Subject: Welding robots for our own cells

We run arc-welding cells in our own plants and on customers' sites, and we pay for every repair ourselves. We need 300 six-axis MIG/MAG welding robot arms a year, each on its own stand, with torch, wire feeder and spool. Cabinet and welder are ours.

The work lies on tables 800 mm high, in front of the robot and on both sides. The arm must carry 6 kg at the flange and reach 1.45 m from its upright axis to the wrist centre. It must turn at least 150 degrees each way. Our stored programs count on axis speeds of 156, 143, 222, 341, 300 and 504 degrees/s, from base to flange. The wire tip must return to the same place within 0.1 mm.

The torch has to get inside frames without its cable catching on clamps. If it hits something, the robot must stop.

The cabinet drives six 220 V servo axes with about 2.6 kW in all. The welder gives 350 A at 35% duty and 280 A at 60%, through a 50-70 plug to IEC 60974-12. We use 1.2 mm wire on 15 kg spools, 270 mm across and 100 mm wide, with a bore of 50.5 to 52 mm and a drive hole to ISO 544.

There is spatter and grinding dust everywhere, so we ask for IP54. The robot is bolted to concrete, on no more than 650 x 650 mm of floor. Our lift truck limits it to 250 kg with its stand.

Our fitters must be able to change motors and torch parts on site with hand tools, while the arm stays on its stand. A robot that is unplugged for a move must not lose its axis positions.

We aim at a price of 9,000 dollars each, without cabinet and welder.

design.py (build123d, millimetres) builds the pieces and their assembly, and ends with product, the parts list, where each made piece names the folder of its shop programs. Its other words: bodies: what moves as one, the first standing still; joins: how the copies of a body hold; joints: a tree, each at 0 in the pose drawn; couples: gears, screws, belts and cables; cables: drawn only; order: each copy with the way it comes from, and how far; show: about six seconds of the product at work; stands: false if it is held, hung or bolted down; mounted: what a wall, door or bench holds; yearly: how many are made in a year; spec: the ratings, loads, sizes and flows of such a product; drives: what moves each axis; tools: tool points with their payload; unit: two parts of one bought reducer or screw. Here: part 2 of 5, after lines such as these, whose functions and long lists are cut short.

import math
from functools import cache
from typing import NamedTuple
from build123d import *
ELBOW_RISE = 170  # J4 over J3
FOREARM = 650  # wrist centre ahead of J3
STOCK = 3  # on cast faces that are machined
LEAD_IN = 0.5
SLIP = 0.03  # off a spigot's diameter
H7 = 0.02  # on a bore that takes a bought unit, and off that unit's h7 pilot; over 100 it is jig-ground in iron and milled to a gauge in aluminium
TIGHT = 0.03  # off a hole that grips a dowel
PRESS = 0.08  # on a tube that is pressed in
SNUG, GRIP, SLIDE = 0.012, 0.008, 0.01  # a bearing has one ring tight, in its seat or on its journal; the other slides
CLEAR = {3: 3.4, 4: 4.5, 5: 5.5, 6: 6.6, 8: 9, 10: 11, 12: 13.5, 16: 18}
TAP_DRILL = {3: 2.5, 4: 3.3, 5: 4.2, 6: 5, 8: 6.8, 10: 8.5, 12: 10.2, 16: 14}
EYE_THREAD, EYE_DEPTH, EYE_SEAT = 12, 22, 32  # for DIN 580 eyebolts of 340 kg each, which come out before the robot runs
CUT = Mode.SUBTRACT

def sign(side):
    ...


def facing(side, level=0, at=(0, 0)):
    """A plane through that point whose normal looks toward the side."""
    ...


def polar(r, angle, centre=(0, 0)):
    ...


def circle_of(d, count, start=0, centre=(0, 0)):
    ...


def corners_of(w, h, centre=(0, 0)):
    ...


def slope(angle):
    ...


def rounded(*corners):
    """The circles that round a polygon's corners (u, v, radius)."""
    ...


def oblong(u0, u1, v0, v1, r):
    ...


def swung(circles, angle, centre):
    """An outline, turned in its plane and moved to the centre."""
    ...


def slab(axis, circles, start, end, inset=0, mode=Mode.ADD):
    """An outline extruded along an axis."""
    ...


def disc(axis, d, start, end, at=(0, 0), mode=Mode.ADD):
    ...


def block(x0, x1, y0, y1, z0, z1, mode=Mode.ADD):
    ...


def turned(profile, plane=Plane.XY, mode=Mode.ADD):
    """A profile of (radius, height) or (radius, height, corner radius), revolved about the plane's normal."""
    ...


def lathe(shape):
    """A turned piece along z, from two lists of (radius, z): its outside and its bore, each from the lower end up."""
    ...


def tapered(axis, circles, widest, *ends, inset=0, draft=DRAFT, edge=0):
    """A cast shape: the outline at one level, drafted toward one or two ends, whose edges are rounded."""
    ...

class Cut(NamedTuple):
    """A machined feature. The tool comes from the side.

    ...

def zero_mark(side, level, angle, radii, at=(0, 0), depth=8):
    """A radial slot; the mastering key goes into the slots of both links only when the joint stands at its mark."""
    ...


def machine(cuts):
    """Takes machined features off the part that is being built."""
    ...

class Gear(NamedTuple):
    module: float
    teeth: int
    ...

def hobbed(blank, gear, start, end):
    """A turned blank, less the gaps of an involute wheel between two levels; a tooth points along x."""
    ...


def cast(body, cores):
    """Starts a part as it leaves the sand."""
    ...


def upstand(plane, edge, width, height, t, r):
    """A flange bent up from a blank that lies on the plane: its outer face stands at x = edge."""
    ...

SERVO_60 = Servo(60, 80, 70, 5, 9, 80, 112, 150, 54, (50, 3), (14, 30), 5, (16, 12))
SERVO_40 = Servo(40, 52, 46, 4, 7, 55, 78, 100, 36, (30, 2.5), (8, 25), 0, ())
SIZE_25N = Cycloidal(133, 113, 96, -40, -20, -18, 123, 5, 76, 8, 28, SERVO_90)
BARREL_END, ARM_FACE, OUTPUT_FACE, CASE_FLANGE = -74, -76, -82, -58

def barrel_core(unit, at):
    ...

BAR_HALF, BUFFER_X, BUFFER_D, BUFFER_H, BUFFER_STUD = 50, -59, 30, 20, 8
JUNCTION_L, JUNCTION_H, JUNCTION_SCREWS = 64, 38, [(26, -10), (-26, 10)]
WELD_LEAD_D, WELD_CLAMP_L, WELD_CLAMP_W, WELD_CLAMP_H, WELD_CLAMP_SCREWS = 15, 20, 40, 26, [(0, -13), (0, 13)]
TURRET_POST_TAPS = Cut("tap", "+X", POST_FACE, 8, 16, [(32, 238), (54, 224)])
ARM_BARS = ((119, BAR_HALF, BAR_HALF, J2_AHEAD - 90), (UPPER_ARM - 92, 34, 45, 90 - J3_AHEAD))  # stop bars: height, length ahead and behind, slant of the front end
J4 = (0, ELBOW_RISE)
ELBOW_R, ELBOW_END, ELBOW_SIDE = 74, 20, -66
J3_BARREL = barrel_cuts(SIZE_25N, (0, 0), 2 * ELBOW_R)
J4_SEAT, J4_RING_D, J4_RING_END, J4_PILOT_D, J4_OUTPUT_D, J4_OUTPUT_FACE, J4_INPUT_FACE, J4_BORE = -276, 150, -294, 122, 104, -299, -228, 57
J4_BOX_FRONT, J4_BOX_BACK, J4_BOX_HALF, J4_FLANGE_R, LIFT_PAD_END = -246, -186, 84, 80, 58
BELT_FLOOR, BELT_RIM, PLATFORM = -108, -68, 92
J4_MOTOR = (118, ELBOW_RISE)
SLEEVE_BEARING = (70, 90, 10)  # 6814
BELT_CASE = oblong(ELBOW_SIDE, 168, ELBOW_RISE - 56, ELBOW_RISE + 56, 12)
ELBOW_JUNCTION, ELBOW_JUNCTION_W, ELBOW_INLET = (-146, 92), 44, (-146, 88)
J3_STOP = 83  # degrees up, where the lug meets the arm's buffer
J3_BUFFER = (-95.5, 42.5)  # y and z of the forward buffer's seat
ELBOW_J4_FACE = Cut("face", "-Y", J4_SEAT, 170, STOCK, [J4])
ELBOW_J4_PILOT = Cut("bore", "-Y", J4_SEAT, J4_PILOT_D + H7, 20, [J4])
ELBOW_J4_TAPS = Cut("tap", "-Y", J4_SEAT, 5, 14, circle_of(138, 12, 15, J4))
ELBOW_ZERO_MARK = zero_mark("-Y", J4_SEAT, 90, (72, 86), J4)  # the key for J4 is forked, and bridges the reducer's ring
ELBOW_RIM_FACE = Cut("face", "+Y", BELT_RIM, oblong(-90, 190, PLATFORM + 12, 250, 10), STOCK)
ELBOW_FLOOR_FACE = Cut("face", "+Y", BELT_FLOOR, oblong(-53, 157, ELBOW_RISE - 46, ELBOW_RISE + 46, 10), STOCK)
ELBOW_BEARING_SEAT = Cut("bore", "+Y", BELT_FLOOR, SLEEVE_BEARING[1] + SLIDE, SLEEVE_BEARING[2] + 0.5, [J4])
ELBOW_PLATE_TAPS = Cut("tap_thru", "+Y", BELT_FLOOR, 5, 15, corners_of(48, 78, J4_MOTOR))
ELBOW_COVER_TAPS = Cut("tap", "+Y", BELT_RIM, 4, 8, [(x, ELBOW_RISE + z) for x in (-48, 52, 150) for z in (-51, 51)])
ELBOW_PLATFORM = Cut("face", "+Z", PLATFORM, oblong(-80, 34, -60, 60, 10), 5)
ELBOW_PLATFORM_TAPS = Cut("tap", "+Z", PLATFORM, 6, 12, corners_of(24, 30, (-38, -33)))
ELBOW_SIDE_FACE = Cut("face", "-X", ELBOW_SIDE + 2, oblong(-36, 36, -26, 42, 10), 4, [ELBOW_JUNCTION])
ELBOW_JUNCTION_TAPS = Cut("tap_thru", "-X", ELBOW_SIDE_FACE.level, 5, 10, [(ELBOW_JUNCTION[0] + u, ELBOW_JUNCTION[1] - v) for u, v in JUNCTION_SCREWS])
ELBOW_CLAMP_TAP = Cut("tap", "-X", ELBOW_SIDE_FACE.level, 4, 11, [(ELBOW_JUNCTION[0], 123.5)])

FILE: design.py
ELBOW_BUFFER_TAP = Cut("tap", "-Z", J3_BUFFER[1], BUFFER_STUD, 12, [(BUFFER_X, J3_BUFFER[0])])
ELBOW_PLUG_FACE = Cut("face", "-Z", -90, 54, 4, [(-18, 0)])
ELBOW_GREASE_TAP = Cut("tap_thru", "-Z", ELBOW_PLUG_FACE.level, 10, 16, ELBOW_PLUG_FACE.spots)
ELBOW_GREASE_WAY = Cut("drill", "-Z", ELBOW_GREASE_TAP.below(16), TAP_DRILL[10], 19, ELBOW_PLUG_FACE.spots)
ELBOW_EYE_FACE = Cut("face", "+Z", ELBOW_RISE + 73, EYE_SEAT, 4, [(39, -161)])
ELBOW_EYE_TAP = Cut("tap", "+Z", ELBOW_EYE_FACE.level, EYE_THREAD, EYE_DEPTH, ELBOW_EYE_FACE.spots)
ELBOW_OUTLET = (-100, 82)
ELBOW_BELT_TAP = Cut("tap_thru", "+X", 168, 10, 11, [(-94, ELBOW_RISE)])  # for a belt tension gauge


@cache
def elbow_body():
    with BuildPart() as elbow:
        add(tapered("X", [(0, 0, ELBOW_R + 1)], 0, BARREL_END - STOCK, ELBOW_END, edge=1))
        neck = rounded((-205, 44, 4), (-50, 44, 4), (66, 10, 4), (44, PLATFORM + 4, 8), (-76, PLATFORM + 4, 6), (-76, ELBOW_RISE, 4), (-205, ELBOW_RISE, 4))
        add(tapered("X", neck, 0, ELBOW_SIDE, ELBOW_END - 1, edge=2))
        add(tapered("X", rounded((-166, 52, 3), (-44, -58, 3), (-30, 52, 3)), 0, -30, ELBOW_END - 2, edge=1.5))  # gusset
        add(tapered("X", rounded((J4_BOX_FRONT, 84, 8), (-200, 38, 6), (J4_BOX_BACK, 38, 6), (J4_BOX_BACK, 240, 7), (J4_BOX_FRONT, 240, 8)), 0, -J4_BOX_HALF, J4_BOX_HALF, edge=4))  # J4 reducer housing
        add(tapered("X", oblong(-260, -170, 20, 74, 6), -90, ARM_FACE + 4, draft=5, edge=3), mode=CUT)  # lets the upper arm pass
        turned([(0, -J4_SEAT + STOCK), (J4_FLANGE_R, -J4_SEAT + STOCK), (82, 200, 6), (63, 184, 6), (63, 110), (0, 110)], facing("-Y", 0, J4))
        add(tapered("X", oblong(-123, BELT_RIM + 5, ELBOW_RISE - 59, ELBOW_RISE + 59, 7), 0, ELBOW_SIDE - 1, 168, draft=1.1, edge=3))  # belt case
        add(tapered("X", oblong(-176, -146, ELBOW_RISE + 40, ELBOW_RISE + 76, 5), 0, -30, LIFT_PAD_END, edge=2))  # lifting pad
        face = ARM_BARS[1][2] + BUFFER_H
        add(tapered("X", swung(oblong(face - 1.5, face + 22, -110, -20, 5), J3_STOP, (0, 0)), 0, -73, edge=3))  # stop lug
        add(tapered("X", oblong(J3_BUFFER[0] - 20, J3_BUFFER[0] + 20, J3_BUFFER[1] - 1.5, 66, 4), 0, -74, edge=2))  # buffer boss
        add(tapered("X", oblong(-14, 14, ELBOW_PLUG_FACE.level - 3.5, -60, 3), 0, -32, 3))  # grease boss
    return elbow.part


@cache
def elbow_cores():
    pilot = J4_PILOT_D / 2 - STOCK
    with BuildPart() as roll:
        turned([(0, 310), (pilot, 310), (pilot, -J4_SEAT - 17), (70, 250, 4), (70, 204, 6), (53, 190, 6), (53, 125, 4), (42, 125), (42, 100), (0, 100)], facing("-Y", 0, J4))
        disc("Y", 190, -310, J4_SEAT - STOCK, J4)
        slab("Y", ELBOW_FLOOR_FACE.size, BELT_FLOOR + STOCK, BELT_RIM + STOCK, inset=-0.5)
        slab("Y", oblong(-80, 185, ELBOW_RISE - 64, ELBOW_RISE + 70, 5), BELT_RIM + STOCK, -40)
        slab("Y", oblong(J4_MOTOR[0] - 36, J4_MOTOR[0] + 36, ELBOW_RISE - 33, ELBOW_RISE + 33, 4), -135, BELT_FLOOR + 10)
    with BuildPart() as hollow:
        slab("X", rounded((-196, 54, 6), (-64, 54, 6), (-26, 80, 1), (-84, 80, 3), (-84, 108, 6), (-196, 108, 6)), ELBOW_SIDE + 12, ELBOW_END - 10)
        slab("Y", oblong(-62, 73, 60, 92, 8), -214, -194)
        disc("X", 32, -95, ELBOW_SIDE + 20, ELBOW_INLET)
        disc("X", 40, 0, 50, ELBOW_OUTLET)
    with BuildPart() as groove:
        slab("X", rounded((-176, 40, 3), (-62, -62, 3), (-78, -4, 10), (-76, 40, 3)), -19, 6)
    return [roll.part, hollow.part, groove.part, barrel_core(SIZE_25N, (0, 0))]


@cache
def make_elbow_housing():
    with BuildPart() as elbow:
        cast(elbow_body(), elbow_cores())
        machine([*J3_BARREL.values(), ELBOW_SIDE_FACE, ELBOW_JUNCTION_TAPS, ELBOW_CLAMP_TAP, ELBOW_BELT_TAP, ELBOW_BUFFER_TAP])
        machine([ELBOW_J4_FACE, ELBOW_J4_PILOT, ELBOW_J4_TAPS, ELBOW_ZERO_MARK])
        machine([ELBOW_RIM_FACE, ELBOW_FLOOR_FACE, ELBOW_BEARING_SEAT, ELBOW_PLATE_TAPS, ELBOW_COVER_TAPS])
        machine([ELBOW_PLATFORM, ELBOW_PLATFORM_TAPS, ELBOW_PLUG_FACE, ELBOW_GREASE_TAP, ELBOW_GREASE_WAY, ELBOW_EYE_FACE, ELBOW_EYE_TAP])
    return elbow.part


class Pulley(NamedTuple):
    pitch: int  # HTD 3M or 5M
    teeth: int

    @property
    def r(self):
        return round(self.pitch * self.teeth / math.pi / 2 - {3: 0.38, 5: 0.57}[self.pitch], 2)

    @property
    def groove(self):
        """Width and depth."""
        return {3: (1.9, 1.2), 5: (3.1, 2.2)}[self.pitch]


J4_PULLEYS, J5_PULLEYS, J6_PULLEYS = (Pulley(5, 25), Pulley(5, 44)), (Pulley(3, 20), Pulley(3, 24)), (Pulley(3, 20), Pulley(3, 54))


def grooves(pulley, start, end):
    width, depth = pulley.groove
    with BuildSketch(Plane.XY.offset(start)) as gaps:
        with PolarLocations(pulley.r - depth + width, pulley.teeth):
            SlotCenterToCenter(width, width)
    extrude(gaps.sketch, end - start, mode=CUT)


# The drive sleeve and the guide tube are drawn along z, which is the elbow's y.
J4_TEETH = (-99, -85)
CIRCLIP_GROOVE = (67, 2.65)  # DIN 471, 70
SLEEVE_JOURNAL = (SLEEVE_BEARING[0] + GRIP) / 2
DRIVE_SLEEVE = ([(48, J4_INPUT_FACE), (48, J4_INPUT_FACE + 6), (37, J4_INPUT_FACE + 6), (37, BELT_FLOOR - SLEEVE_BEARING[2]), (SLEEVE_JOURNAL, BELT_FLOOR - SLEEVE_BEARING[2]), (SLEEVE_JOURNAL, BELT_FLOOR),
                 (CIRCLIP_GROOVE[0] / 2, BELT_FLOOR), (CIRCLIP_GROOVE[0] / 2, BELT_FLOOR + CIRCLIP_GROOVE[1]), (SLEEVE_JOURNAL, BELT_FLOOR + CIRCLIP_GROOVE[1]), (SLEEVE_JOURNAL, J4_TEETH[0] - 2.5), (J4_PULLEYS[1].r, J4_TEETH[0] - 0.5), (J4_PULLEYS[1].r, J4_TEETH[1])],
                [(32 + LEAD_IN, J4_INPUT_FACE), (32, J4_INPUT_FACE + LEAD_IN), (32, J4_INPUT_FACE + 4), (29, J4_INPUT_FACE + 4), (29, J4_TEETH[1])])
DRIVE_SLEEVE_HOLES = Cut("thru", "+Z", J4_INPUT_FACE + 6, CLEAR[4], 6, circle_of(84, 6))
ROOT_FACE, ROOT_BACK, GUIDE_D, GUIDE_BORE, GUIDE_END = -314, -296, 55, 50, -60
GUIDE_TUBE = ([(GUIDE_D / 2 - 1, ROOT_FACE), ((GUIDE_D - 1 + PRESS) / 2, ROOT_FACE + 1), ((GUIDE_D - 1 + PRESS) / 2, J4_OUTPUT_FACE), (GUIDE_D / 2, J4_OUTPUT_FACE), (GUIDE_D / 2, GUIDE_END)],
              [(GUIDE_BORE / 2 + 0.5, ROOT_FACE), (GUIDE_BORE / 2, ROOT_FACE + 1), (GUIDE_BORE / 2, GUIDE_END - 1.5), (GUIDE_BORE / 2 + 1.5, GUIDE_END)])


@cache
def make_drive_sleeve():
    with BuildPart() as sleeve:
        lathe(DRIVE_SLEEVE)
        grooves(J4_PULLEYS[1], *J4_TEETH)
        machine([DRIVE_SLEEVE_HOLES])
    return sleeve.part


@cache
def make_guide_tube():
    with BuildPart() as guide:
        lathe(GUIDE_TUBE)
    return guide.part


MOTOR_PLATE_T, COVER_T, FEEDER_PLATE_T = 5, 2, 6
FEEDER_FEET = corners_of(52, 30, (-22, 72))
FEEDER_STUD = (-52, 20, ELBOW_RISE)
FEEDER_PLATE = oblong(-62, 18, -58, 104, 8)
TAB_FACE, TAB_H, TAB_BEND_R, TAB_CLAMP = -122, 34, 6, 23  # a tab of the feeder plate holds the welding lead under its stud
TAB_TAPS = Cut("tap_thru", "-X", TAB_FACE, 5, FEEDER_PLATE_T, [(FEEDER_STUD[1] + y, TAB_CLAMP) for _, y in WELD_CLAMP_SCREWS])


def plate_taps(servo):
    return Cut("tap_thru", "+Z", MOTOR_PLATE_T, servo.screw, MOTOR_PLATE_T, circle_of(servo.circle, 4, 45))


def motor_plate(servo, shape, slots, screw):
    """Takes the motor by its spigot; the slots set the belt's tension."""
    slab("Z", shape, 0, MOTOR_PLATE_T)
    machine([Cut("thru", "+Z", MOTOR_PLATE_T, servo.spigot[0] + 0.2, MOTOR_PLATE_T), plate_taps(servo)])
    with BuildSketch() as cut:
        with Locations(*slots):
            SlotCenterToCenter(3, CLEAR[screw])
    extrude(cut.sketch, MOTOR_PLATE_T, mode=CUT)


@cache
def make_j4_motor_plate():
    with BuildPart() as plate:
        motor_plate(SERVO_60, oblong(-36, 36, -45.5, 45.5, 9), [(x - J4_MOTOR[0], z - J4_MOTOR[1]) for x, z in ELBOW_PLATE_TAPS.spots], 5)
    return plate.part


@cache
def make_j4_belt_cover():
    """Drawn lying, as seen from the front."""
    with BuildPart() as cover:
        slab("Z", BELT_CASE, 0, COVER_T, inset=1)
        machine([Cut("thru", "+Z", COVER_T, GUIDE_D + 3, COVER_T, [J4]), Cut("thru", "+Z", COVER_T, CLEAR[4], COVER_T, ELBOW_COVER_TAPS.spots)])
    return cover.part


@cache
def make_feeder_plate():
    with BuildPart() as plate:
        slab("Z", FEEDER_PLATE, 0, FEEDER_PLATE_T)
        block(TAB_FACE + TAB_BEND_R + FEEDER_PLATE_T, 0, FEEDER_STUD[1] - WELD_CLAMP_W / 2, FEEDER_STUD[1] + WELD_CLAMP_W / 2, 0, FEEDER_PLATE_T)
        upstand(Plane((0, FEEDER_STUD[1], 0), x_dir=(-1, 0, 0), z_dir=(0, 0, 1)), -TAB_FACE, WELD_CLAMP_W, TAB_H, FEEDER_PLATE_T, TAB_BEND_R)
        machine([TAB_TAPS, Cut("thru", "+Z", FEEDER_PLATE_T, CLEAR[6], FEEDER_PLATE_T, ELBOW_PLATFORM_TAPS.spots + FEEDER_FEET)])
    return plate.part


# ================================================================ forearm: two beams and a hump for the wrist motors
NOSE = (-FOREARM, 0)
NOSE_R, FORK, WEB, RIGHT_RIM, LEFT_RIM, COVER_FACE, RIM_WALL = 48, 52, 58, 74, -78, 95, 6
BEAM = [(*NOSE, NOSE_R), (-425, -100, -119), (-324, 29, 10), (-357, 47, 45), (-404, -28, 120), (-FOREARM + 15, 200, -152)]
J5_MOTOR, J6_MOTOR, J5_SEAT, J6_SEAT, MOTOR_SLOTS = (-375, 53), (-426, 53), 60, -51, 27
OUTLET_W, OUTLET_TOP, OUTLET_LEAD, OUTLET_LEVELS = 10, 26.5, 23, (-72, -90)  # a wrist motor's lead outlets: top and lead over its axis; power and encoder behind its flange
WINDOW_NOTCH = (-13, 21, OUTLET_TOP + 2.5)  # passes them with the leads laid along the motor: from and to, toward the other motor, and top
HUMP_FRONT, HUMP_FLOOR, PLUG_D, PLUG_AT = -466, 22, 44, (0, 52)
J5_PILOT_D, J5_CASE_D, J5_OUTPUT_D, J5_OUTPUT_FACE, J5_CASE_END = 63, 79, 44, 30, 68  # strain-wave reducer, size 17
COVER_WALL, COVER_RIM = 2, RIGHT_RIM + 0.3  # it seats on the bosses, just clear of the cast rim
THIN_BEARING = (55, 72, 9)  # 6811


def oblong_about(at, w, h, r):
    return oblong(at[0] - w / 2, at[0] + w / 2, at[1] - h / 2, at[1] + h / 2, r)


def beside(at):
    return [polar(MOTOR_SLOTS, a, at) for a in (0, 180)]


FOREARM_ROOT = Cut("face", "+Y", ROOT_BACK, 150, STOCK)
FOREARM_PILOT = Cut("bore", "+Y", ROOT_BACK, J4_OUTPUT_D + H7, ROOT_BACK - J4_OUTPUT_FACE)
FOREARM_BORE = Cut("bore", "+Y", J4_OUTPUT_FACE, GUIDE_D - 1, J4_OUTPUT_FACE - ROOT_FACE)
FOREARM_ROOT_HOLES = Cut("thru", "+Y", J4_OUTPUT_FACE, CLEAR[5], J4_OUTPUT_FACE - ROOT_FACE, circle_of(84, 8, 22.5))
FOREARM_J5_FACE = Cut("face", "+X", J5_SEAT, J5_CASE_D + 1, 2, [NOSE])
FOREARM_J5_PILOT = Cut("bore", "+X", J5_SEAT, J5_PILOT_D + H7, J5_SEAT - FORK, [NOSE])
FOREARM_J5_TAPS = Cut("tap_thru", "+X", J5_SEAT, 4, J5_SEAT - FORK, circle_of(71, 6, 30, NOSE))
FOREARM_J5_PAD = Cut("face", "+X", J5_SEAT, oblong_about(J5_MOTOR, 72, 50, 22), 2)
FOREARM_J5_MOTOR_TAPS = Cut("tap_thru", "+X", J5_SEAT, 4, J5_SEAT - FORK, beside(J5_MOTOR))
FOREARM_BOSS_FACES = Cut("face", "+X", COVER_FACE - COVER_WALL, 16, 2, [(-331, 36), (-432, 73), (-525, 54), (-594, -13)])
FOREARM_COVER_TAPS = Cut("tap", "+X", FOREARM_BOSS_FACES.level, 4, 10, FOREARM_BOSS_FACES.spots)
FOREARM_LEFT_FACE = Cut("face", "-X", LEFT_RIM, oblong(-710, -305, -60, 100, 5), STOCK)
FOREARM_BEARING_FACE = Cut("face", "-X", -62, THIN_BEARING[1] + 2, 2, [NOSE])
FOREARM_BEARING_SEAT = Cut("bore", "-X", FOREARM_BEARING_FACE.level, THIN_BEARING[1] + SLIDE, -FOREARM_BEARING_FACE.level - FORK, [NOSE])  # right through: the outer ring floats
FOREARM_J6_PAD = Cut("face", "-X", J6_SEAT, oblong_about(J6_MOTOR, 72, 48, 22), WEB + J6_SEAT)
FOREARM_J6_MOTOR_TAPS = Cut("tap_thru", "-X", J6_SEAT, 4, 8, beside(J6_MOTOR))
FOREARM_LEFT_TAPS = Cut("tap", "-X", LEFT_RIM, 4, 8, [(-324, 29), (-362, 83), (-530, 60), (-500, 8), (-612, -28.5)])
J5_MARK = (120, (NOSE_R - 1, NOSE_R + 6))  # J5 is mastered with the flange down
FOREARM_J4_MARK, FOREARM_J5_MARK = zero_mark("+Y", ROOT_BACK, 90, (60, 73)), zero_mark("-X", LEFT_RIM, *J5_MARK, NOSE, -LEFT_RIM - FORK)
LEAD_PLUGS, LEAD_PLUG_Y, LEAD_PLUG_Z, LEAD_SLOT = (-38, -19, 19, 38), -343, 14, -402  # the wrist motors' plugs lie under the hump
FOREARM_CLAMP_TAPS = Cut("tap_thru", "-Z", HUMP_FLOOR, 4, RIM_WALL, [(side * sum(LEAD_PLUGS[2:]) / 2, LEAD_PLUG_Y - 8) for side in (-1, 1)])

@cache
def forearm_body():
    with BuildPart() as forearm:
        add(tapered("X", BEAM, 0, LEFT_RIM - STOCK, RIGHT_RIM, inset=-0.8, draft=1.1))
        add(tapered("X", rounded((-500, 8, 4), (-308, -38, 4), (-308, 34, 4), (-500, 34, 4)), 0, -61, 61, edge=2))  # gussets
        turned([(0, -ROOT_BACK - STOCK), (69, -ROOT_BACK - STOCK), (69, -ROOT_FACE, 3), (64, -ROOT_FACE), (56, 14 - ROOT_FACE), (0, 14 - ROOT_FACE)], facing("-Y"))
        for rim, web, pad, pads, bosses, top, d in (
                (RIGHT_RIM, WEB, J5_SEAT + 2, [FOREARM_J5_PAD.size], FOREARM_COVER_TAPS.spots, FOREARM_BOSS_FACES.level + 2, 13),
                (LEFT_RIM - STOCK, -WEB, FOREARM_BEARING_FACE.level - 2, [], FOREARM_LEFT_TAPS.spots, LEFT_RIM - STOCK, 10)):
            add(tapered("X", BEAM, rim, web, inset=RIM_WALL, draft=2), mode=CUT)  # belt channel
            for shape in ([(*NOSE, NOSE_R - 4)], *pads):
                add(tapered("X", shape, web, pad, draft=5))
            for at in bosses:
                add(tapered("X", [(*at, d / 2)], web, top, draft=1.2))
    return forearm.part


@cache
def forearm_cores():
    with BuildPart() as fork:
        slab("X", rounded((-730, -90, 4), (ROOT_FACE, -90, 0.5), (ROOT_FACE, HUMP_FLOOR, 0.5), (HUMP_FRONT, HUMP_FLOOR, 10), (HUMP_FRONT, 120, 4), (-730, 120, 4)), -FORK, FORK)
        with BuildPart(mode=Mode.ADD):  # motor room
            slab("X", BEAM, J6_SEAT + 8, FORK, inset=RIM_WALL)
            block(-70, 70, HUMP_FRONT + 6, -300, HUMP_FLOOR + 6, 100, Mode.INTERSECT)
        slab("Y", oblong(-26, 26, 10, 48, 6), ROOT_FACE, -340)  # way for the upper screws
        slab("Z", oblong(-46, 46, LEAD_SLOT - 9, LEAD_SLOT + 9, 8), HUMP_FLOOR - 2, HUMP_FLOOR + RIM_WALL + 2)  # way for the motors' plugs
        disc("Y", PLUG_D, HUMP_FRONT - 5, HUMP_FRONT + 12, PLUG_AT)
        disc("Y", GUIDE_D - 7, ROOT_FACE - 5, -280)
        disc("Y", 170, ROOT_BACK + STOCK, -270)
        for at, end in ((J5_MOTOR, 90), (J6_MOTOR, -95)):
            slab("X", oblong_about(at, 45, 43, 9), 0, end)
            slab("X", oblong(*sorted(at[0] - math.copysign(1, end) * u for u in WINDOW_NOTCH[:2]), at[1], at[1] + WINDOW_NOTCH[2], 4), 0, end)
        disc("X", J5_PILOT_D - 6, 0, 90, NOSE)
        disc("X", THIN_BEARING[1] - 5, 0, -95, NOSE)
    return [fork.part]


@cache
def make_forearm():
    with BuildPart() as forearm:
        cast(forearm_body(), forearm_cores())
        machine([FOREARM_ROOT, FOREARM_PILOT, FOREARM_BORE, FOREARM_ROOT_HOLES, FOREARM_J4_MARK, FOREARM_CLAMP_TAPS])
        machine([FOREARM_J5_FACE, FOREARM_J5_PILOT, FOREARM_J5_TAPS, FOREARM_J5_PAD, FOREARM_J5_MOTOR_TAPS, FOREARM_BOSS_FACES, FOREARM_COVER_TAPS])
        machine([FOREARM_LEFT_FACE, FOREARM_BEARING_FACE, FOREARM_BEARING_SEAT, FOREARM_J6_PAD, FOREARM_J6_MOTOR_TAPS, FOREARM_LEFT_TAPS, FOREARM_J5_MARK])
    return forearm.part


COVER_HOLES = Cut("thru", "+X", COVER_FACE, CLEAR[4], COVER_WALL, FOREARM_COVER_TAPS.spots)


def forearm_cover_form(wall, skirt=0):
    """The cover's outside, or with its wall, the tool that it is formed over."""
    return tapered("X", BEAM, COVER_RIM - skirt, COVER_FACE - wall, inset=0.8 + wall - skirt * slope(5), draft=5, edge=6 - wall)


@cache
def make_forearm_cover():
    with BuildPart() as cover:
        add(forearm_cover_form(0))
        add(forearm_cover_form(COVER_WALL), mode=CUT)
        machine([COVER_HOLES])
    return cover.part


@cache
def make_j6_belt_cover():
    """Drawn lying, as seen from the motors' side."""
    with BuildPart() as cover:
        slab("Z", BEAM, 0, COVER_T, inset=0.8)
        machine([Cut("thru", "+Z", COVER_T, CLEAR[4], COVER_T, FOREARM_LEFT_TAPS.spots)])
    return cover.part


@cache
def make_wrist_motor_plate():
    with BuildPart() as plate:
        motor_plate(SERVO_40, oblong_about((0, 0), 68, 44, 20), beside((0, 0)), 4)
    return plate.part


# ================================================================ wrist, drawn with the flange down
CHEEK, CHEEK_R, SLOT, SLOT_FLOOR, WRIST_R, WRIST_END, TOOL_FACE = 50, 46, 18, -57, 47.5, -90, -118
# All flanks are ground after hardening; an eccentric sets the spur mesh and shims set the bevels, to 3 arc minutes at the flange
TOOTH_RUN_OUT = 0.01
RING_GEAR, J6_PINION = Gear(0.8, 77, -0.3, 0.01), Gear(0.8, 13, 0.3, 0.01)  # at the peak of 22.5 N m: 1180 MPa on the flank
BEVEL_PINION, BEVEL_WHEEL, BEVEL_FACE = Gear(1, 15, 0, 0.01), Gear(1, 30, 0, 0.01), 5.5  # at that peak: 340 MPa in the root, 1160 on the flank
J6_SHAFT = (-RING_GEAR.pitch_r - J6_PINION.pitch_r, 0)
J6_TEETH, RING_GEAR_SEAT = (-86, -75), -84
GEAR_ROOM_D, PLUG_HOLE, PLUG_SEAT, HOUSING_SPIGOT, FLANGE_BORE = 40, 37, SLOT + 2.5, 78, 40
NEEDLE_BEARING, INPUT_BEARING, THRUST_WASHER, BEVEL_BORE = (8, 12, 10), (6, 17, 9), (8.1, 14, 1), 6  # HK0810, 30/6, DIN 988
ECCENTRIC_D, ECCENTRIC_NOSE, THROW = 18, 15.6, 0.5  # turning it by 10 degrees moves the pinion 0.09 toward the ring gear
ECCENTRIC_FOOT, ECCENTRIC_STEP, ECCENTRIC_TOP = -73.5, -23, -18
ECCENTRIC_AT, ECCENTRIC_FLAT = (J6_SHAFT[0], THROW), (7.5, -58)  # the flat: from the axis, and its level
J6_BEARINGS = (WRIST_END - 6, WRIST_END - 20)  # lower faces

WRIST_SIDES = [Cut("face", side, sign(side) * CHEEK, oblong(-60, 60, -100, 60, 5), STOCK) for side in ("+X", "-X")]
WRIST_J5_ROOM = Cut("bore", "+X", CHEEK, J5_PILOT_D + 3, 15)
WRIST_J5_PILOT = Cut("bore", "+X", WRIST_J5_ROOM.below(15), J5_OUTPUT_D + H7, WRIST_J5_ROOM.below(15) - J5_OUTPUT_FACE)
WRIST_J5_HOLES = Cut("thru", "+X", J5_OUTPUT_FACE, CLEAR[5], J5_OUTPUT_FACE - SLOT, circle_of(27, 6))
WRIST_J5_HEADS = Cut("pocket", "-X", SLOT, 9.5, 5, WRIST_J5_HOLES.spots)  # sunk, clear of the torch cable
WRIST_GEAR_ROOM = Cut("bore", "-X", -CHEEK, GEAR_ROOM_D, CHEEK - PLUG_SEAT)
WRIST_PLUG_HOLE = Cut("pocket", "-X", -PLUG_SEAT, PLUG_HOLE, PLUG_SEAT - SLOT)  # the J5 output screws go in through it
WRIST_ZERO_MARK = zero_mark("-X", -CHEEK, *J5_MARK)
WRIST_TRUNNION_TAPS = Cut("tap", "-X", -CHEEK, 3, 8, circle_of(46.5, 4, 45))
WRIST_SLOT = Cut("face", "+Z", SLOT_FLOOR, oblong(-SLOT, SLOT, -66, 66, 10), CHEEK_R + 2 - SLOT_FLOOR)
WRIST_END_FACE = Cut("face", "-Z", WRIST_END, 130, STOCK)
WRIST_PILOT = Cut("bore", "-Z", WRIST_END, HOUSING_SPIGOT, 3.5)
WRIST_RING_ROOM = Cut("pocket", "-Z", WRIST_PILOT.below(3.5), 66, 13)
WRIST_CABLE_WAY = Cut("pocket", "-Z", WRIST_RING_ROOM.below(13), 2 * SLOT - 1, 17)
WRIST_ECCENTRIC_SEAT = Cut("pocket", "-Z", WRIST_END, ECCENTRIC_D + SLIDE, ECCENTRIC_STEP + 0.1 - WRIST_END, [ECCENTRIC_AT])
KEEPER, KEEPERS = (3.2, 9, 1), [polar(12.2, a, ECCENTRIC_AT) for a in (-80, 80)]  # the eccentric stands on two screwed washers, which take the bevel wheel's thrust and let it turn
WRIST_KEEPER_SEATS = Cut("pocket", "-Z", WRIST_END, 10, ECCENTRIC_FOOT - WRIST_END, KEEPERS)
WRIST_KEEPER_TAPS = Cut("tap", "-Z", ECCENTRIC_FOOT, 3, 8, KEEPERS)
WRIST_SHAFT_WAY = Cut("thru", "-Z", ECCENTRIC_STEP, 16, 6, [ECCENTRIC_AT])
WRIST_SETTING_TAPS = Cut("tap_thru", "-X", -CHEEK, 3, 6.5, [(THROW + y, ECCENTRIC_FLAT[1]) for y in (-3, 3)])  # two screws turn the eccentric against each other, and lock it
WRIST_GREASE_TAP = Cut("tap_thru", "-X", -CHEEK, 4, 5.5, [(THROW, -77)])
WRIST_HOUSING_TAPS = Cut("tap", "-Z", WRIST_END, 4, 11, circle_of(85, 6, 30))


@cache
def wrist_body():
    with BuildPart() as wrist:
        slab("X", [(0, 0, CHEEK_R), (0, -60, 22)], -CHEEK - STOCK, CHEEK + STOCK)
        turned([(0, WRIST_END - STOCK), (WRIST_R, WRIST_END - STOCK), (WRIST_R, SLOT_FLOOR + 2, 4), (30, -36), (0, -36)])
    return wrist.part


@cache
def wrist_cores():
    with BuildPart() as slot:
        slab("Y", oblong(STOCK - SLOT, SLOT - STOCK, SLOT_FLOOR + STOCK, 70, 5), -70, 70)
        disc("Z", 2 * SLOT - 7, WRIST_END - 10, SLOT_FLOOR + 10)
        disc("Z", 60, WRIST_END - 10, WRIST_CABLE_WAY.level - STOCK)
        disc("Z", 120, WRIST_END - 20, WRIST_END - STOCK)
        disc("X", PLUG_HOLE - 5, -70, 0)
        for side in (-1, 1):
            slab("X", [(0, -15, 75)], side * (CHEEK + STOCK), side * 75)
        disc("X", J5_PILOT_D - 3, WRIST_J5_PILOT.level + STOCK, 70)
    return [slot.part]


@cache
def make_wrist_housing():
    with BuildPart() as wrist:
        cast(wrist_body(), wrist_cores())
        machine([*WRIST_SIDES, WRIST_SLOT, WRIST_J5_ROOM, WRIST_J5_PILOT, WRIST_J5_HOLES, WRIST_J5_HEADS, WRIST_GEAR_ROOM, WRIST_PLUG_HOLE, WRIST_TRUNNION_TAPS, WRIST_ZERO_MARK])
        machine([WRIST_END_FACE, WRIST_PILOT, WRIST_RING_ROOM, WRIST_CABLE_WAY, WRIST_ECCENTRIC_SEAT, WRIST_SHAFT_WAY, WRIST_HOUSING_TAPS, WRIST_SETTING_TAPS, WRIST_GREASE_TAP])
        machine([WRIST_KEEPER_SEATS, WRIST_KEEPER_TAPS])
    return wrist.part


# The trunnion and the cheek plug are drawn along z, which is the wrist's -x.
JOURNAL, FLANGE_JOURNAL = (THIN_BEARING[0] + GRIP) / 2, (THIN_BEARING[0] - SLIDE) / 2
INPUT_SEAT = -FOREARM_BEARING_FACE.level  # the shoulder that takes the bevel pinion's thrust
INPUT_MOUTH, INPUT_R = INPUT_SEAT - INPUT_BEARING[2], (INPUT_BEARING[1] - SNUG) / 2
TRUNNION_COLLAR, TRUNNION_END = INPUT_SEAT, INPUT_SEAT + 2  # the support bearing is pressed on up to the collar; the J5 reducer locates the wrist
JOURNAL_RELIEF = (JOURNAL - 0.3, TRUNNION_COLLAR - 2)  # for the grinding wheel: radius and start
TRUNNION = ([((GEAR_ROOM_D - SLIP) / 2 - LEAD_IN, CHEEK - 4), ((GEAR_ROOM_D - SLIP) / 2, CHEEK - 4 + LEAD_IN), ((GEAR_ROOM_D - SLIP) / 2, CHEEK), (JOURNAL - LEAD_IN, CHEEK), (JOURNAL, CHEEK + LEAD_IN), (JOURNAL, JOURNAL_RELIEF[1]), JOURNAL_RELIEF, (JOURNAL_RELIEF[0], TRUNNION_COLLAR), (29.5, TRUNNION_COLLAR), (29.5, TRUNNION_END)],
            [(16, CHEEK - 4), (16, INPUT_MOUTH), (INPUT_R + LEAD_IN, INPUT_MOUTH), (INPUT_R, INPUT_MOUTH + LEAD_IN), (INPUT_R, INPUT_SEAT), (7, INPUT_SEAT), (7, TRUNNION_END)])
TRUNNION_HEADS = Cut("pocket", "+Z", TRUNNION_END, 6, 4, WRIST_TRUNNION_TAPS.spots)
TRUNNION_HOLES = Cut("thru", "+Z", TRUNNION_END, CLEAR[3], TRUNNION_END - CHEEK, WRIST_TRUNNION_TAPS.spots)
PLUG_RECESS, PLUG_FLOOR = 25, SLOT + 1.5  # clears the bevel wheel
CHEEK_PLUG = ([(PLUG_HOLE / 2 - 0.5, SLOT), (PLUG_HOLE / 2 - 0.05, SLOT + 0.5), (PLUG_HOLE / 2 - 0.05, PLUG_SEAT), (GEAR_ROOM_D / 2 - 0.05, PLUG_SEAT), (GEAR_ROOM_D / 2 - 0.05, PLUG_SEAT + 2)],
              [(0, SLOT), (0, PLUG_FLOOR), (PLUG_RECESS / 2, PLUG_FLOOR), (PLUG_RECESS / 2, PLUG_SEAT + 2)])
BUSH_R, BUSH_SEAL, BUSH_GROOVE = FLANGE_BORE / 2 - 0.3, -102, (36.6, 2.5)  # an O-ring keeps the ring gear's grease in: level, root and width of its groove
SEAL_LEAD_IN = 1.5  # length of the cones by which ring gear and flange go over that O-ring
CABLE_BUSH = ([(BUSH_R, J6_BEARINGS[1]), *[(r, BUSH_SEAL + side * BUSH_GROOVE[1] / 2) for side, r in ((-1, BUSH_R), (-1, BUSH_GROOVE[0] / 2), (1, BUSH_GROOVE[0] / 2), (1, BUSH_R))], (BUSH_R, WRIST_CABLE_WAY.level),
               (WRIST_CABLE_WAY.size / 2 + 0.05, WRIST_CABLE_WAY.level), (WRIST_CABLE_WAY.size / 2 + 0.05, SLOT_FLOOR - 2), (WRIST_CABLE_WAY.size / 2 - 0.5, SLOT_FLOOR)],
              [(15, J6_BEARINGS[1]), (15, SLOT_FLOOR - 4), (16, SLOT_FLOOR)])
ECCENTRIC_R = (ECCENTRIC_D - SLIDE) / 2
ECCENTRIC = ([(ECCENTRIC_R, ECCENTRIC_FOOT), (ECCENTRIC_R, ECCENTRIC_STEP - LEAD_IN), (ECCENTRIC_R - LEAD_IN, ECCENTRIC_STEP), (ECCENTRIC_NOSE / 2, ECCENTRIC_STEP), (ECCENTRIC_NOSE / 2, ECCENTRIC_TOP)], [])
ECCENTRIC_BORE = Cut("thru", "+Z", ECCENTRIC_TOP, NEEDLE_BEARING[1] - 0.02, ECCENTRIC_TOP - ECCENTRIC_FOOT, [(0, -THROW)])  # N6, for drawn cups
ECCENTRIC_MOUTHS = [Cut("bore", side, level, ECCENTRIC_BORE.size, 1, ECCENTRIC_BORE.spots) for side, level in (("+Z", ECCENTRIC_TOP), ("-Z", ECCENTRIC_FOOT))]
ECCENTRIC_SLOT = Cut("pocket", "-X", -ECCENTRIC_D / 2, [(side * ECCENTRIC_D / 2, ECCENTRIC_FLAT[1], 3) for side in (-1, 1)], ECCENTRIC_D / 2 - ECCENTRIC_FLAT[0])
NEEDLE_LEVELS = (ECCENTRIC_FOOT + LEAD_IN, ECCENTRIC_TOP - LEAD_IN - NEEDLE_BEARING[2])
RACE_R, STUB_R = (NEEDLE_BEARING[0] - SLIDE) / 2, (BEVEL_BORE - SLIDE) / 2  # the needles run on the shaft
PINION_FACE, WHEEL_SEAT = ECCENTRIC_FOOT - THRUST_WASHER[2] - 0.05, ECCENTRIC_TOP + THRUST_WASHER[2]
J6_PINION_BLANK = ([(J6_PINION.tip_d / 2, J6_TEETH[0] - 0.5), (J6_PINION.tip_d / 2, PINION_FACE), (RACE_R, PINION_FACE), (RACE_R, WHEEL_SEAT - LEAD_IN), (RACE_R - 0.3, WHEEL_SEAT), (STUB_R, WHEEL_SEAT), (STUB_R, -6.5), (2.5, -6)], [])
J6_PINION_FLAT = (2.5, WHEEL_SEAT, -6)  # from the axis, from, to
BEVEL_SHIM = (6.1, 9, 0.3)
SHIM_AT, SHIM_T = J6_BEARINGS[0] + THIN_BEARING[2], 0.5  # picked to preload the two bearings when the gear seats on the flange
RING_GEAR_BLANK = ([(29.3, SHIM_AT + SHIM_T), (29.3, J6_TEETH[0]), (RING_GEAR.tip_d / 2, J6_TEETH[0]), (RING_GEAR.tip_d / 2, J6_TEETH[1])],
                   [(THIN_BEARING[0] / 2, SHIM_AT + SHIM_T), (THIN_BEARING[0] / 2, RING_GEAR_SEAT), (FLANGE_BORE / 2, RING_GEAR_SEAT), (FLANGE_BORE / 2, J6_TEETH[1] - SEAL_LEAD_IN), (FLANGE_BORE / 2 + LEAD_IN, J6_TEETH[1])])
RING_GEAR_HEADS = Cut("pocket", "+Z", J6_TEETH[1], 6, 3.2, circle_of(48, 6))
RING_GEAR_HOLES = Cut("thru", "+Z", J6_TEETH[1], CLEAR[3], J6_TEETH[1] - RING_GEAR_SEAT, RING_GEAR_HEADS.spots)
SEAT_R = (THIN_BEARING[1] - SNUG) / 2
BEARING_HOUSING = ([(47, J6_BEARINGS[1]), (48, J6_BEARINGS[1] + 1), (48, WRIST_END), ((HOUSING_SPIGOT - SLIP) / 2, WRIST_END), ((HOUSING_SPIGOT - SLIP) / 2, WRIST_END + 3 - LEAD_IN), ((HOUSING_SPIGOT - SLIP) / 2 - LEAD_IN, WRIST_END + 3)],
                   [(SEAT_R + LEAD_IN, J6_BEARINGS[1]), (SEAT_R, J6_BEARINGS[1] + LEAD_IN), (SEAT_R, J6_BEARINGS[1] + THIN_BEARING[2]), (SEAT_R - 2, J6_BEARINGS[1] + THIN_BEARING[2]), (SEAT_R - 2, J6_BEARINGS[0]), (SEAT_R, J6_BEARINGS[0]), (SEAT_R, WRIST_END + 3 - LEAD_IN), (SEAT_R + LEAD_IN, WRIST_END + 3)])
HOUSING_HEADS = Cut("pocket", "-Z", J6_BEARINGS[1], 8, 4.5, WRIST_HOUSING_TAPS.spots)
HOUSING_HOLES = Cut("thru", "-Z", J6_BEARINGS[1], CLEAR[4], WRIST_END - J6_BEARINGS[1], WRIST_HOUSING_TAPS.spots)
TOOL_PILOT, TOOL_CIRCLE, TOOL_FLANGE_D = 45, 63, 72
TOOL_FLANGE = ([(TOOL_FLANGE_D / 2 - LEAD_IN, TOOL_FACE), (TOOL_FLANGE_D / 2, TOOL_FACE + LEAD_IN), (TOOL_FLANGE_D / 2, J6_BEARINGS[1] - 1), (29, J6_BEARINGS[1] - 1), (29, J6_BEARINGS[1]), (FLANGE_JOURNAL, J6_BEARINGS[1]), (FLANGE_JOURNAL, RING_GEAR_SEAT - LEAD_IN), (FLANGE_JOURNAL - LEAD_IN, RING_GEAR_SEAT)],
               [(TOOL_PILOT / 2 + LEAD_IN, TOOL_FACE), (TOOL_PILOT / 2, TOOL_FACE + LEAD_IN), (TOOL_PILOT / 2, TOOL_FACE + 6), (FLANGE_BORE / 2, TOOL_FACE + 6), (FLANGE_BORE / 2, RING_GEAR_SEAT - SEAL_LEAD_IN), (FLANGE_BORE / 2 + LEAD_IN, RING_GEAR_SEAT)])
TOOL_TAPS = Cut("tap_thru", "-Z", TOOL_FACE, 4, 7, circle_of(TOOL_CIRCLE, 6))
TOOL_DOWEL = Cut("ream", "-Z", TOOL_FACE, 4 - TIGHT, 4, [polar(TOOL_CIRCLE / 2, 90)])
FLANGE_GEAR_TAPS = Cut("tap", "+Z", RING_GEAR_SEAT, 3, 7.5, RING_GEAR_HEADS.spots)
J6_MARK = 105
HOUSING_ZERO_MARK, FLANGE_ZERO_MARK = zero_mark("-Z", J6_BEARINGS[1], J6_MARK, (42, 52), depth=4), zero_mark("-Z", TOOL_FACE, J6_MARK, (33, 40), depth=J6_BEARINGS[1] - 1 - TOOL_FACE)


@cache
def make_trunnion():
    with BuildPart() as trunnion:
        lathe(TRUNNION)
        machine([TRUNNION_HEADS, TRUNNION_HOLES])
    return trunnion.part


@cache
def make_cheek_plug():
    with BuildPart() as plug:
        lathe(CHEEK_PLUG)
    return plug.part


@cache
def make_cable_bush():
    with BuildPart() as bush:
        lathe(CABLE_BUSH)
    return bush.part


@cache
def make_eccentric_sleeve():
    with BuildPart() as sleeve:
        lathe(ECCENTRIC)
        machine([ECCENTRIC_BORE, *ECCENTRIC_MOUTHS, ECCENTRIC_SLOT])
    return sleeve.part


@cache
def make_j6_pinion_shaft():
    with BuildPart() as shaft:
        hobbed(J6_PINION_BLANK, J6_PINION, J6_TEETH[0] - 0.5, PINION_FACE)
        block(-5, -J6_PINION_FLAT[0], -5, 5, *J6_PINION_FLAT[1:], CUT)
    return shaft.part


@cache
def make_ring_gear():
    with BuildPart() as gear:
        hobbed(RING_GEAR_BLANK, RING_GEAR, *J6_TEETH)
        machine([RING_GEAR_HEADS, RING_GEAR_HOLES])
    return gear.part


@cache
def make_bearing_housing():
    with BuildPart() as housing:
        lathe(BEARING_HOUSING)
        machine([HOUSING_HEADS, HOUSING_HOLES, HOUSING_ZERO_MARK])
    return housing.part


@cache
def make_tool_flange():
    with BuildPart() as flange:
        lathe(TOOL_FLANGE)
        machine([TOOL_TAPS, TOOL_DOWEL, FLANGE_GEAR_TAPS, FLANGE_ZERO_MARK])
    return flange.part


# ================================================================ torch
# The current runs inside: sensor housing, hand nut and the neck's steel jacket are dead. The jacket carries the neck, and yields at about 450 N on the nozzle.
SENSOR_TOP, SENSOR_END, BOOT_END, STUB_END, CONTACT_FACE, NUT_END = -130, -176, -195, -206, -209, -226
SENSOR_PILOT, NUT_THREAD = 36, 30  # pitch 1.5
INSULATOR = ([(37.5, SENSOR_TOP), (38, SENSOR_TOP + 0.5), (38, TOOL_FACE), (TOOL_PILOT / 2 - 0.05, TOOL_FACE), (TOOL_PILOT / 2 - 0.05, TOOL_FACE + 4 - LEAD_IN), (TOOL_PILOT / 2 - 0.55, TOOL_FACE + 4)],
             [(SENSOR_PILOT / 2 + LEAD_IN, SENSOR_TOP), (SENSOR_PILOT / 2, SENSOR_TOP + LEAD_IN), (SENSOR_PILOT / 2, TOOL_FACE + 4)])
INSULATOR_HEADS = Cut("pocket", "-Z", SENSOR_TOP, 9.5, 7, TOOL_TAPS.spots)
INSULATOR_HOLES = Cut("thru", "-Z", SENSOR_TOP, CLEAR[4], TOOL_FACE - SENSOR_TOP, TOOL_TAPS.spots)
INSULATOR_DOWEL = Cut("ream", "+Z", TOOL_FACE, 4, 6.5, TOOL_DOWEL.spots)
INSULATOR_TAPS = Cut("tap", "-Z", SENSOR_TOP, 6, 7, [polar(25, a) for a in (30, 150, 210, 330)])  # for the inserts that take the sensor's screws
SENSOR_DOWEL = Cut("ream", "-Z", SENSOR_TOP, 4 - TIGHT, 6, [polar(25, 270)])
NECK_D, NECK_WALL, NECK_START, NECK_BEND, NECK_R, NECK_ANGLE, NECK_TAIL = 14, 2.5, CONTACT_FACE - 2, -232, 80, 30, 34
NECK_TAP, NECK_SLEEVE = 15, 0.5  # depth of the front thread; wall of the insulating sleeve
JACKET_D, JACKET_WALL, JACKET_SHORT = 18, 1.5, 4  # it ends short of the sleeve, which runs on into the nozzle bush
COLLAR_R, COLLAR_END, COLLAR_SPIGOT, COLLAR_TOP, BUSH_SEAT = 11, CONTACT_FACE - 7, 12, CONTACT_FACE + 8, CONTACT_FACE - 9
FERRULE_R, FERRULE_SEAT, FERRULE_END, JACKET_START = 11, BUSH_SEAT - 5, NUT_END - 3, BUSH_SEAT - 0.5
NECK_COLLAR = ([(COLLAR_R - 0.1, COLLAR_END), (COLLAR_R - 0.1, CONTACT_FACE), ((COLLAR_SPIGOT - SLIP) / 2, CONTACT_FACE), ((COLLAR_SPIGOT - SLIP) / 2, COLLAR_TOP - LEAD_IN), (COLLAR_SPIGOT / 2 - LEAD_IN, COLLAR_TOP)],
               [(NECK_D / 2 + 0.05, COLLAR_END), (NECK_D / 2 + 0.05, NECK_START), (3.5, NECK_START), (3.5, COLLAR_TOP)])
NECK_DOWEL = Cut("ream", "+Z", CONTACT_FACE, 2, 4, [(0, -9)])  # keeps the bend's direction
BUSH_RIM, BUSH_BORE = 13.9, NECK_D / 2 + NECK_SLEEVE + 0.1
NUT_BUSH = ([(BUSH_RIM, BUSH_SEAT), (BUSH_RIM, CONTACT_FACE - 1.5)], [(BUSH_BORE, BUSH_SEAT), (BUSH_BORE, COLLAR_END), (COLLAR_R, COLLAR_END), (COLLAR_R, CONTACT_FACE - 1.5)])
NECK_FERRULE = ([(FERRULE_R - 1, FERRULE_END), (FERRULE_R, FERRULE_END + 1), (FERRULE_R, FERRULE_SEAT), (BUSH_RIM, FERRULE_SEAT), (BUSH_RIM, BUSH_SEAT)],
                [(JACKET_D / 2 + 0.35, FERRULE_END), (JACKET_D / 2 + 0.05, FERRULE_END + LEAD_IN), (JACKET_D / 2 + 0.05, BUSH_SEAT)])
HAND_NUT = ([(15, NUT_END), (17.5, NUT_END + 2), (18, NUT_END + 10), (18, BOOT_END - 9), (17, BOOT_END - 7.5), (17, BOOT_END - 6), (18, BOOT_END - 4.5), (18, BOOT_END - 2), (17, BOOT_END - 1)],
            [(FERRULE_R + 0.1, NUT_END), (FERRULE_R + 0.1, FERRULE_SEAT), (NUT_THREAD / 2 - 0.8, FERRULE_SEAT), (NUT_THREAD / 2 - 0.8, STUB_END - 3), (NUT_THREAD / 2, STUB_END - 3), (NUT_THREAD / 2, BOOT_END - 1)])
NUT_LOCK_TAP = Cut("tap_thru", "+X", 18, 4, 4.5, [(0, BUSH_SEAT - 2.5)])  # its screw bears on the ferrule


@cache
def make_insulator():
    with BuildPart() as insulator:
        lathe(INSULATOR)
        machine([INSULATOR_HEADS, INSULATOR_HOLES, INSULATOR_DOWEL, INSULATOR_TAPS, SENSOR_DOWEL])
    return insulator.part


@cache
def make_neck_collar():
    with BuildPart() as collar:
        lathe(NECK_COLLAR)
        machine([NECK_DOWEL])
    return collar.part


@cache
def make_nut_bush():
    with BuildPart() as bush:
        lathe(NUT_BUSH)
    return bush.part


@cache
def make_hand_nut():
    with BuildPart() as nut:
        lathe(HAND_NUT)
        machine([NUT_LOCK_TAP])
    return nut.part


@cache
def make_neck_ferrule():
    with BuildPart() as ferrule:
        lathe(NECK_FERRULE)
    return ferrule.part


NECK_KNEE = polar(NECK_R, 180 + NECK_ANGLE, (NECK_R, NECK_BEND))  # y and z where the bend ends
NECK_TIP = polar(NECK_TAIL, NECK_ANGLE - 90, NECK_KNEE)


def neck_end():
    """The plane on the neck's end, looking toward the work."""
    return Plane((0, *NECK_TIP), x_dir=(1, 0, 0), z_dir=(0, *polar(1, NECK_ANGLE - 90)))


def along_neck(start, outside, bore, short=0):
    with BuildLine(Plane.YZ) as path:
        Line((0, start), (0, NECK_BEND))
        RadiusArc((0, NECK_BEND), NECK_KNEE, -NECK_R)
        Line(NECK_KNEE, polar(-short, NECK_ANGLE - 90, NECK_TIP))
    with BuildSketch(Plane.XY.offset(start)) as section:
        Circle(outside / 2)
        Circle(bore / 2, mode=CUT)
    sweep(section.sketch, path.line)


@cache
def make_torch_neck():
    with BuildPart() as neck:
        along_neck(NECK_START, NECK_D, NECK_D - 2 * NECK_WALL)
        turned([(0, 0), (5, 0), (5, -NECK_TAP), (0, -NECK_TAP)], neck_end(), CUT)
    return neck.part


@cache
def make_neck_jacket():
    """Conductor, sleeve and jacket are slid together straight, and bent as one."""
    with BuildPart() as jacket:
        along_neck(JACKET_START, JACKET_D, JACKET_D - 2 * JACKET_WALL, JACKET_SHORT)
    return jacket.part


# ================================================================ spool holder, for a D270 spool; drawn along z from the post's outer face
SPOOL = (95, 396)  # y and z on the turret
POST_T, POST_BEND_R, POST_ARM_W, POST_KNEE, POST_LEG, GUIDE_AT = 8, 12, 48, 50, 126, 100
GUIDE_PLACE, GUIDE_ANGLE = polar(196, 24, SPOOL), 54  # the guide looks along the wire, which leaves the spool's rear on a tangent
KNEE = polar(-POST_KNEE, GUIDE_ANGLE, GUIDE_PLACE)
POST_ARM = [(*SPOOL, POST_ARM_W / 2), (*KNEE, POST_ARM_W / 2)]
GUIDE_HOLE, GUIDE_BUSH_T = 16.2, 4
POST_SHAPE = [(32, 224, 12), (56, 224, 12), (*SPOOL, 40), (46, 372, 26)]
HOOD_R, HOOD_BACK, HOOD_DEPTH, HOOD_WALL, HOOD_DRAFT = 147, 12, 98, 2, 3
HUB_START, HUB_END, HUB_D, HUB_THREAD, AXLE_D = 20, 136, 50, 42, 20  # for a spool 270 x 100 with a bore of 50.5 to 52; the nut backs off to clamp it
HUB_FLOOR, HUB_FLANGE, AXLE_SEAT = 94, HUB_START + 6, HOOD_BACK + 3  # the axle seats on the spacer's spigot, clear of the hood
BRAKE_WASHER_T, BRAKE_STUD = 1.5, (108, 134)
BRAKE_SPRING = {"wire": 2.5, "outer": 26, "active_coils": 3, "free_length": 28, "fitted_length": 20}  # 10 N a mm; set to 80 N, it drags with 0.7 N m
AXLE_SPACER = ([(32.5, 0), (32.5, HOOD_BACK), (12, HOOD_BACK), (12, AXLE_SEAT)], [(6.5, 0), (6.5, AXLE_SEAT)])
SPACER_TAPS = Cut("tap_thru", "+Z", HOOD_BACK, 4, HOOD_BACK, circle_of(55, 3))
SPOOL_AXLE = ([(22.5, AXLE_SEAT), (22.5, HUB_START - 1), (AXLE_D / 2 - 0.05, HUB_START - 1), (AXLE_D / 2 - 0.05, BRAKE_STUD[0] - LEAD_IN), (AXLE_D / 2 - 0.55, BRAKE_STUD[0]), (5, BRAKE_STUD[0]), (5, BRAKE_STUD[1] - 1), (4, BRAKE_STUD[1])], [])
AXLE_TAP = Cut("tap", "-Z", AXLE_SEAT, 12, 22)
SPOOL_HUB = ([(52, HUB_START), (52, HUB_FLANGE), (HUB_D / 2, HUB_FLANGE), (HUB_D / 2, HUB_END - 27), (HUB_THREAD / 2, HUB_END - 20), (HUB_THREAD / 2 - 1.5, HUB_END - 20), (HUB_THREAD / 2 - 1.5, HUB_END - 16), (HUB_THREAD / 2, HUB_END - 14.5), (HUB_THREAD / 2, HUB_END - 1.5), (HUB_THREAD / 2 - 1.5, HUB_END)],
             [(AXLE_D / 2 + 0.05, HUB_START), (AXLE_D / 2 + 0.05, HUB_FLOOR), (15.5, HUB_FLOOR), (15.5, HUB_END)])
HUB_PIN_HOLE = Cut("thru", "+Z", HUB_FLANGE, 7.9, HUB_FLANGE - HUB_START, [(44.5, 0)])  # the pin stands in the spool's drive hole, ISO 544
SPOOL_NUT = ([(30, HUB_END - 20), (31, HUB_END - 19), (31, HUB_END - 1), (30, HUB_END)], [(HUB_THREAD / 2, HUB_END - 20), (HUB_THREAD / 2, HUB_END)])
SPOOL_NUT_FLUTES = Cut("pocket", "+Z", HUB_END, 14, 20, circle_of(68, 6))
# The wire is live right back to the spool: two bushes keep its guide off the post
GUIDE_BUSH = ([(7.5, 0.2 - POST_T / 2), (8, 0.7 - POST_T / 2), (8, 0), (17, 0), (17, GUIDE_BUSH_T)], [(5.1, 0.2 - POST_T / 2), (5.1, GUIDE_BUSH_T)])
GUIDE_END_AT, GUIDE_NIPPLE = -POST_T - 2 * GUIDE_BUSH_T - 8, 24
WIRE_GUIDE = ([(4.5, GUIDE_END_AT), (5, GUIDE_END_AT + 0.5), (5, -2), (4, -2), (4, 0), (9, 0), (9, 8), (5, 10), (5, GUIDE_NIPPLE - 2), (4, GUIDE_NIPPLE)], [(3.5, GUIDE_END_AT), (1.5, GUIDE_END_AT + 3.5), (1.5, GUIDE_NIPPLE)])


def post_arm():
    """The plane of the post's inner face, its x from the knee toward the guide; the post is drawn lying."""
    return Plane((*KNEE, 0), x_dir=(*polar(1, GUIDE_ANGLE), 0), z_dir=(0, 0, 1))


def guide_seat():
    arm = post_arm()
    return Plane(arm.from_local_coords((POST_KNEE, 0, GUIDE_AT)), x_dir=(0, 0, 1), z_dir=arm.x_dir)

@cache
def make_spool_post():
    with BuildPart() as post:
        slab("Z", POST_SHAPE, 0, POST_T)
        slab("Z", POST_ARM, 0, POST_T)
        with Locations(post_arm()):
            Box(POST_KNEE - POST_T - POST_BEND_R, POST_ARM_W, POST_T, align=(Align.MIN, Align.CENTER, Align.MIN))
        upstand(post_arm(), POST_KNEE, POST_ARM_W, POST_LEG, POST_T, POST_BEND_R)
        machine([Cut("thru", "+Z", POST_T, CLEAR[8], POST_T, TURRET_POST_TAPS.spots), Cut("thru", "+Z", POST_T, CLEAR[12], POST_T, [SPOOL])])
        with Locations(guide_seat()):
            Hole(GUIDE_HOLE / 2, POST_T)
    return post.part


def hood_form(wall, skirt=0):
    with BuildPart() as form:
        back, rim = HOOD_R - wall - HOOD_DEPTH * slope(HOOD_DRAFT), HOOD_BACK + HOOD_DEPTH + skirt
        turned([(0, HOOD_BACK + wall), (back, HOOD_BACK + wall, 16 - wall), (HOOD_R - wall + skirt * slope(HOOD_DRAFT), rim), (0, rim)])
    return form.part


HOOD_HOLES = [Cut("thru", "-Z", HOOD_BACK, 25, HOOD_WALL), Cut("thru", "-Z", HOOD_BACK, CLEAR[4], HOOD_WALL, SPACER_TAPS.spots)]
HOOD_NOTCH, HOOD_TURN = Cut("pocket", "+Z", HOOD_BACK + HOOD_DEPTH, 52, 58, [(HOOD_R - 2, 0)]), 10  # the wire passes here, from a full spool or an empty one


@cache
def make_spool_hood():
    with BuildPart() as hood:
        add(hood_form(0))
        add(hood_form(HOOD_WALL), mode=CUT)
        machine([*HOOD_HOLES, HOOD_NOTCH])
    return hood.part


@cache
def make_axle_spacer():
    with BuildPart() as spacer:
        lathe(AXLE_SPACER)
        machine([SPACER_TAPS])
    return spacer.part


@cache
def make_spool_axle():
    with BuildPart() as axle:
        lathe(SPOOL_AXLE)
        machine([AXLE_TAP])
    return axle.part


@cache
def make_spool_hub():
    with BuildPart() as hub:
        lathe(SPOOL_HUB)
        machine([HUB_PIN_HOLE])
    return hub.part


@cache
def make_spool_nut():
    with BuildPart() as nut:
        lathe(SPOOL_NUT)
        machine([SPOOL_NUT_FLUTES])
    return nut.part


@cache
def make_wire_guide():
    with BuildPart() as guide:
        lathe(WIRE_GUIDE)
    return guide.part


@cache
def make_guide_bush():
    with BuildPart() as bush:
        lathe(GUIDE_BUSH)
    return bush.part


@cache
def make_brake_spring():
    with BuildPart() as spring:
        disc("Z", BRAKE_SPRING["outer"], 0, BRAKE_SPRING["fitted_length"])
        disc("Z", BRAKE_SPRING["outer"] - 2 * BRAKE_SPRING["wire"], 0, BRAKE_SPRING["fitted_length"], mode=CUT)
    return spring.part


# ================================================================ harness covers
# The harness is one loom. Both screened trunks and the gas hose run on through the conduit, and fill 53% of it; under the elbow's cover their cores part into ten leads, unbroken.
CONDUIT_D, CONDUIT_GRIP = 28, 12  # corrugated polyurethane, bore 23, which bears the bends of R45 at the ends of the ranges
JUNCTION_HEADS, JUNCTION_WALL, JUNCTION_ROOM = 8, 3, 38
TRUNK_WAYS = [(-9, 12), (4, 10), (14, 6)]  # x and diameter of power, signal and gas, in the turret's cover
CONDUIT_SOCKET = Pos(0, 0, JUNCTION_H) * Rot(0, 0, 30) * Rot(0, 30, 0) * Pos(0, 0, 8)  # on the elbow's cover; it leans toward J3
WRIST_LEAD_WAYS = [(-72 - 7 * k, -157, d) for k, d in enumerate((4, 5, 5, 4))]  # x, y and diameter, on the elbow
FEEDER_LEAD_WAYS = [(-84, -135, 7), (-73, -135, 6)]


def cover_body(width):
    add(tapered("Z", oblong_about((0, 0), JUNCTION_L, width, 5), 0, JUNCTION_H, edge=3))


def cover_room(width, front, notches):
    """Open toward the seat; front: the wall toward -y. A notch comes down over the leads: the sign of its wall's y, and its x, height and width."""
    slab("Z", oblong(-JUNCTION_ROOM / 2, JUNCTION_ROOM / 2, front - width / 2, width / 2 - JUNCTION_WALL - 0.5, 1.5), 0, JUNCTION_H - JUNCTION_WALL, mode=CUT)
    for wall, x, height, d in notches:
        slab("Y", [(x, -d, d / 2), (x, height - d / 2, d / 2)], 0, wall * width, mode=CUT)
    machine([Cut("thru", "+Z", JUNCTION_H, CLEAR[5], JUNCTION_H, JUNCTION_SCREWS), Cut("thru", "+Z", JUNCTION_H, 9, JUNCTION_H - JUNCTION_HEADS, JUNCTION_SCREWS)])
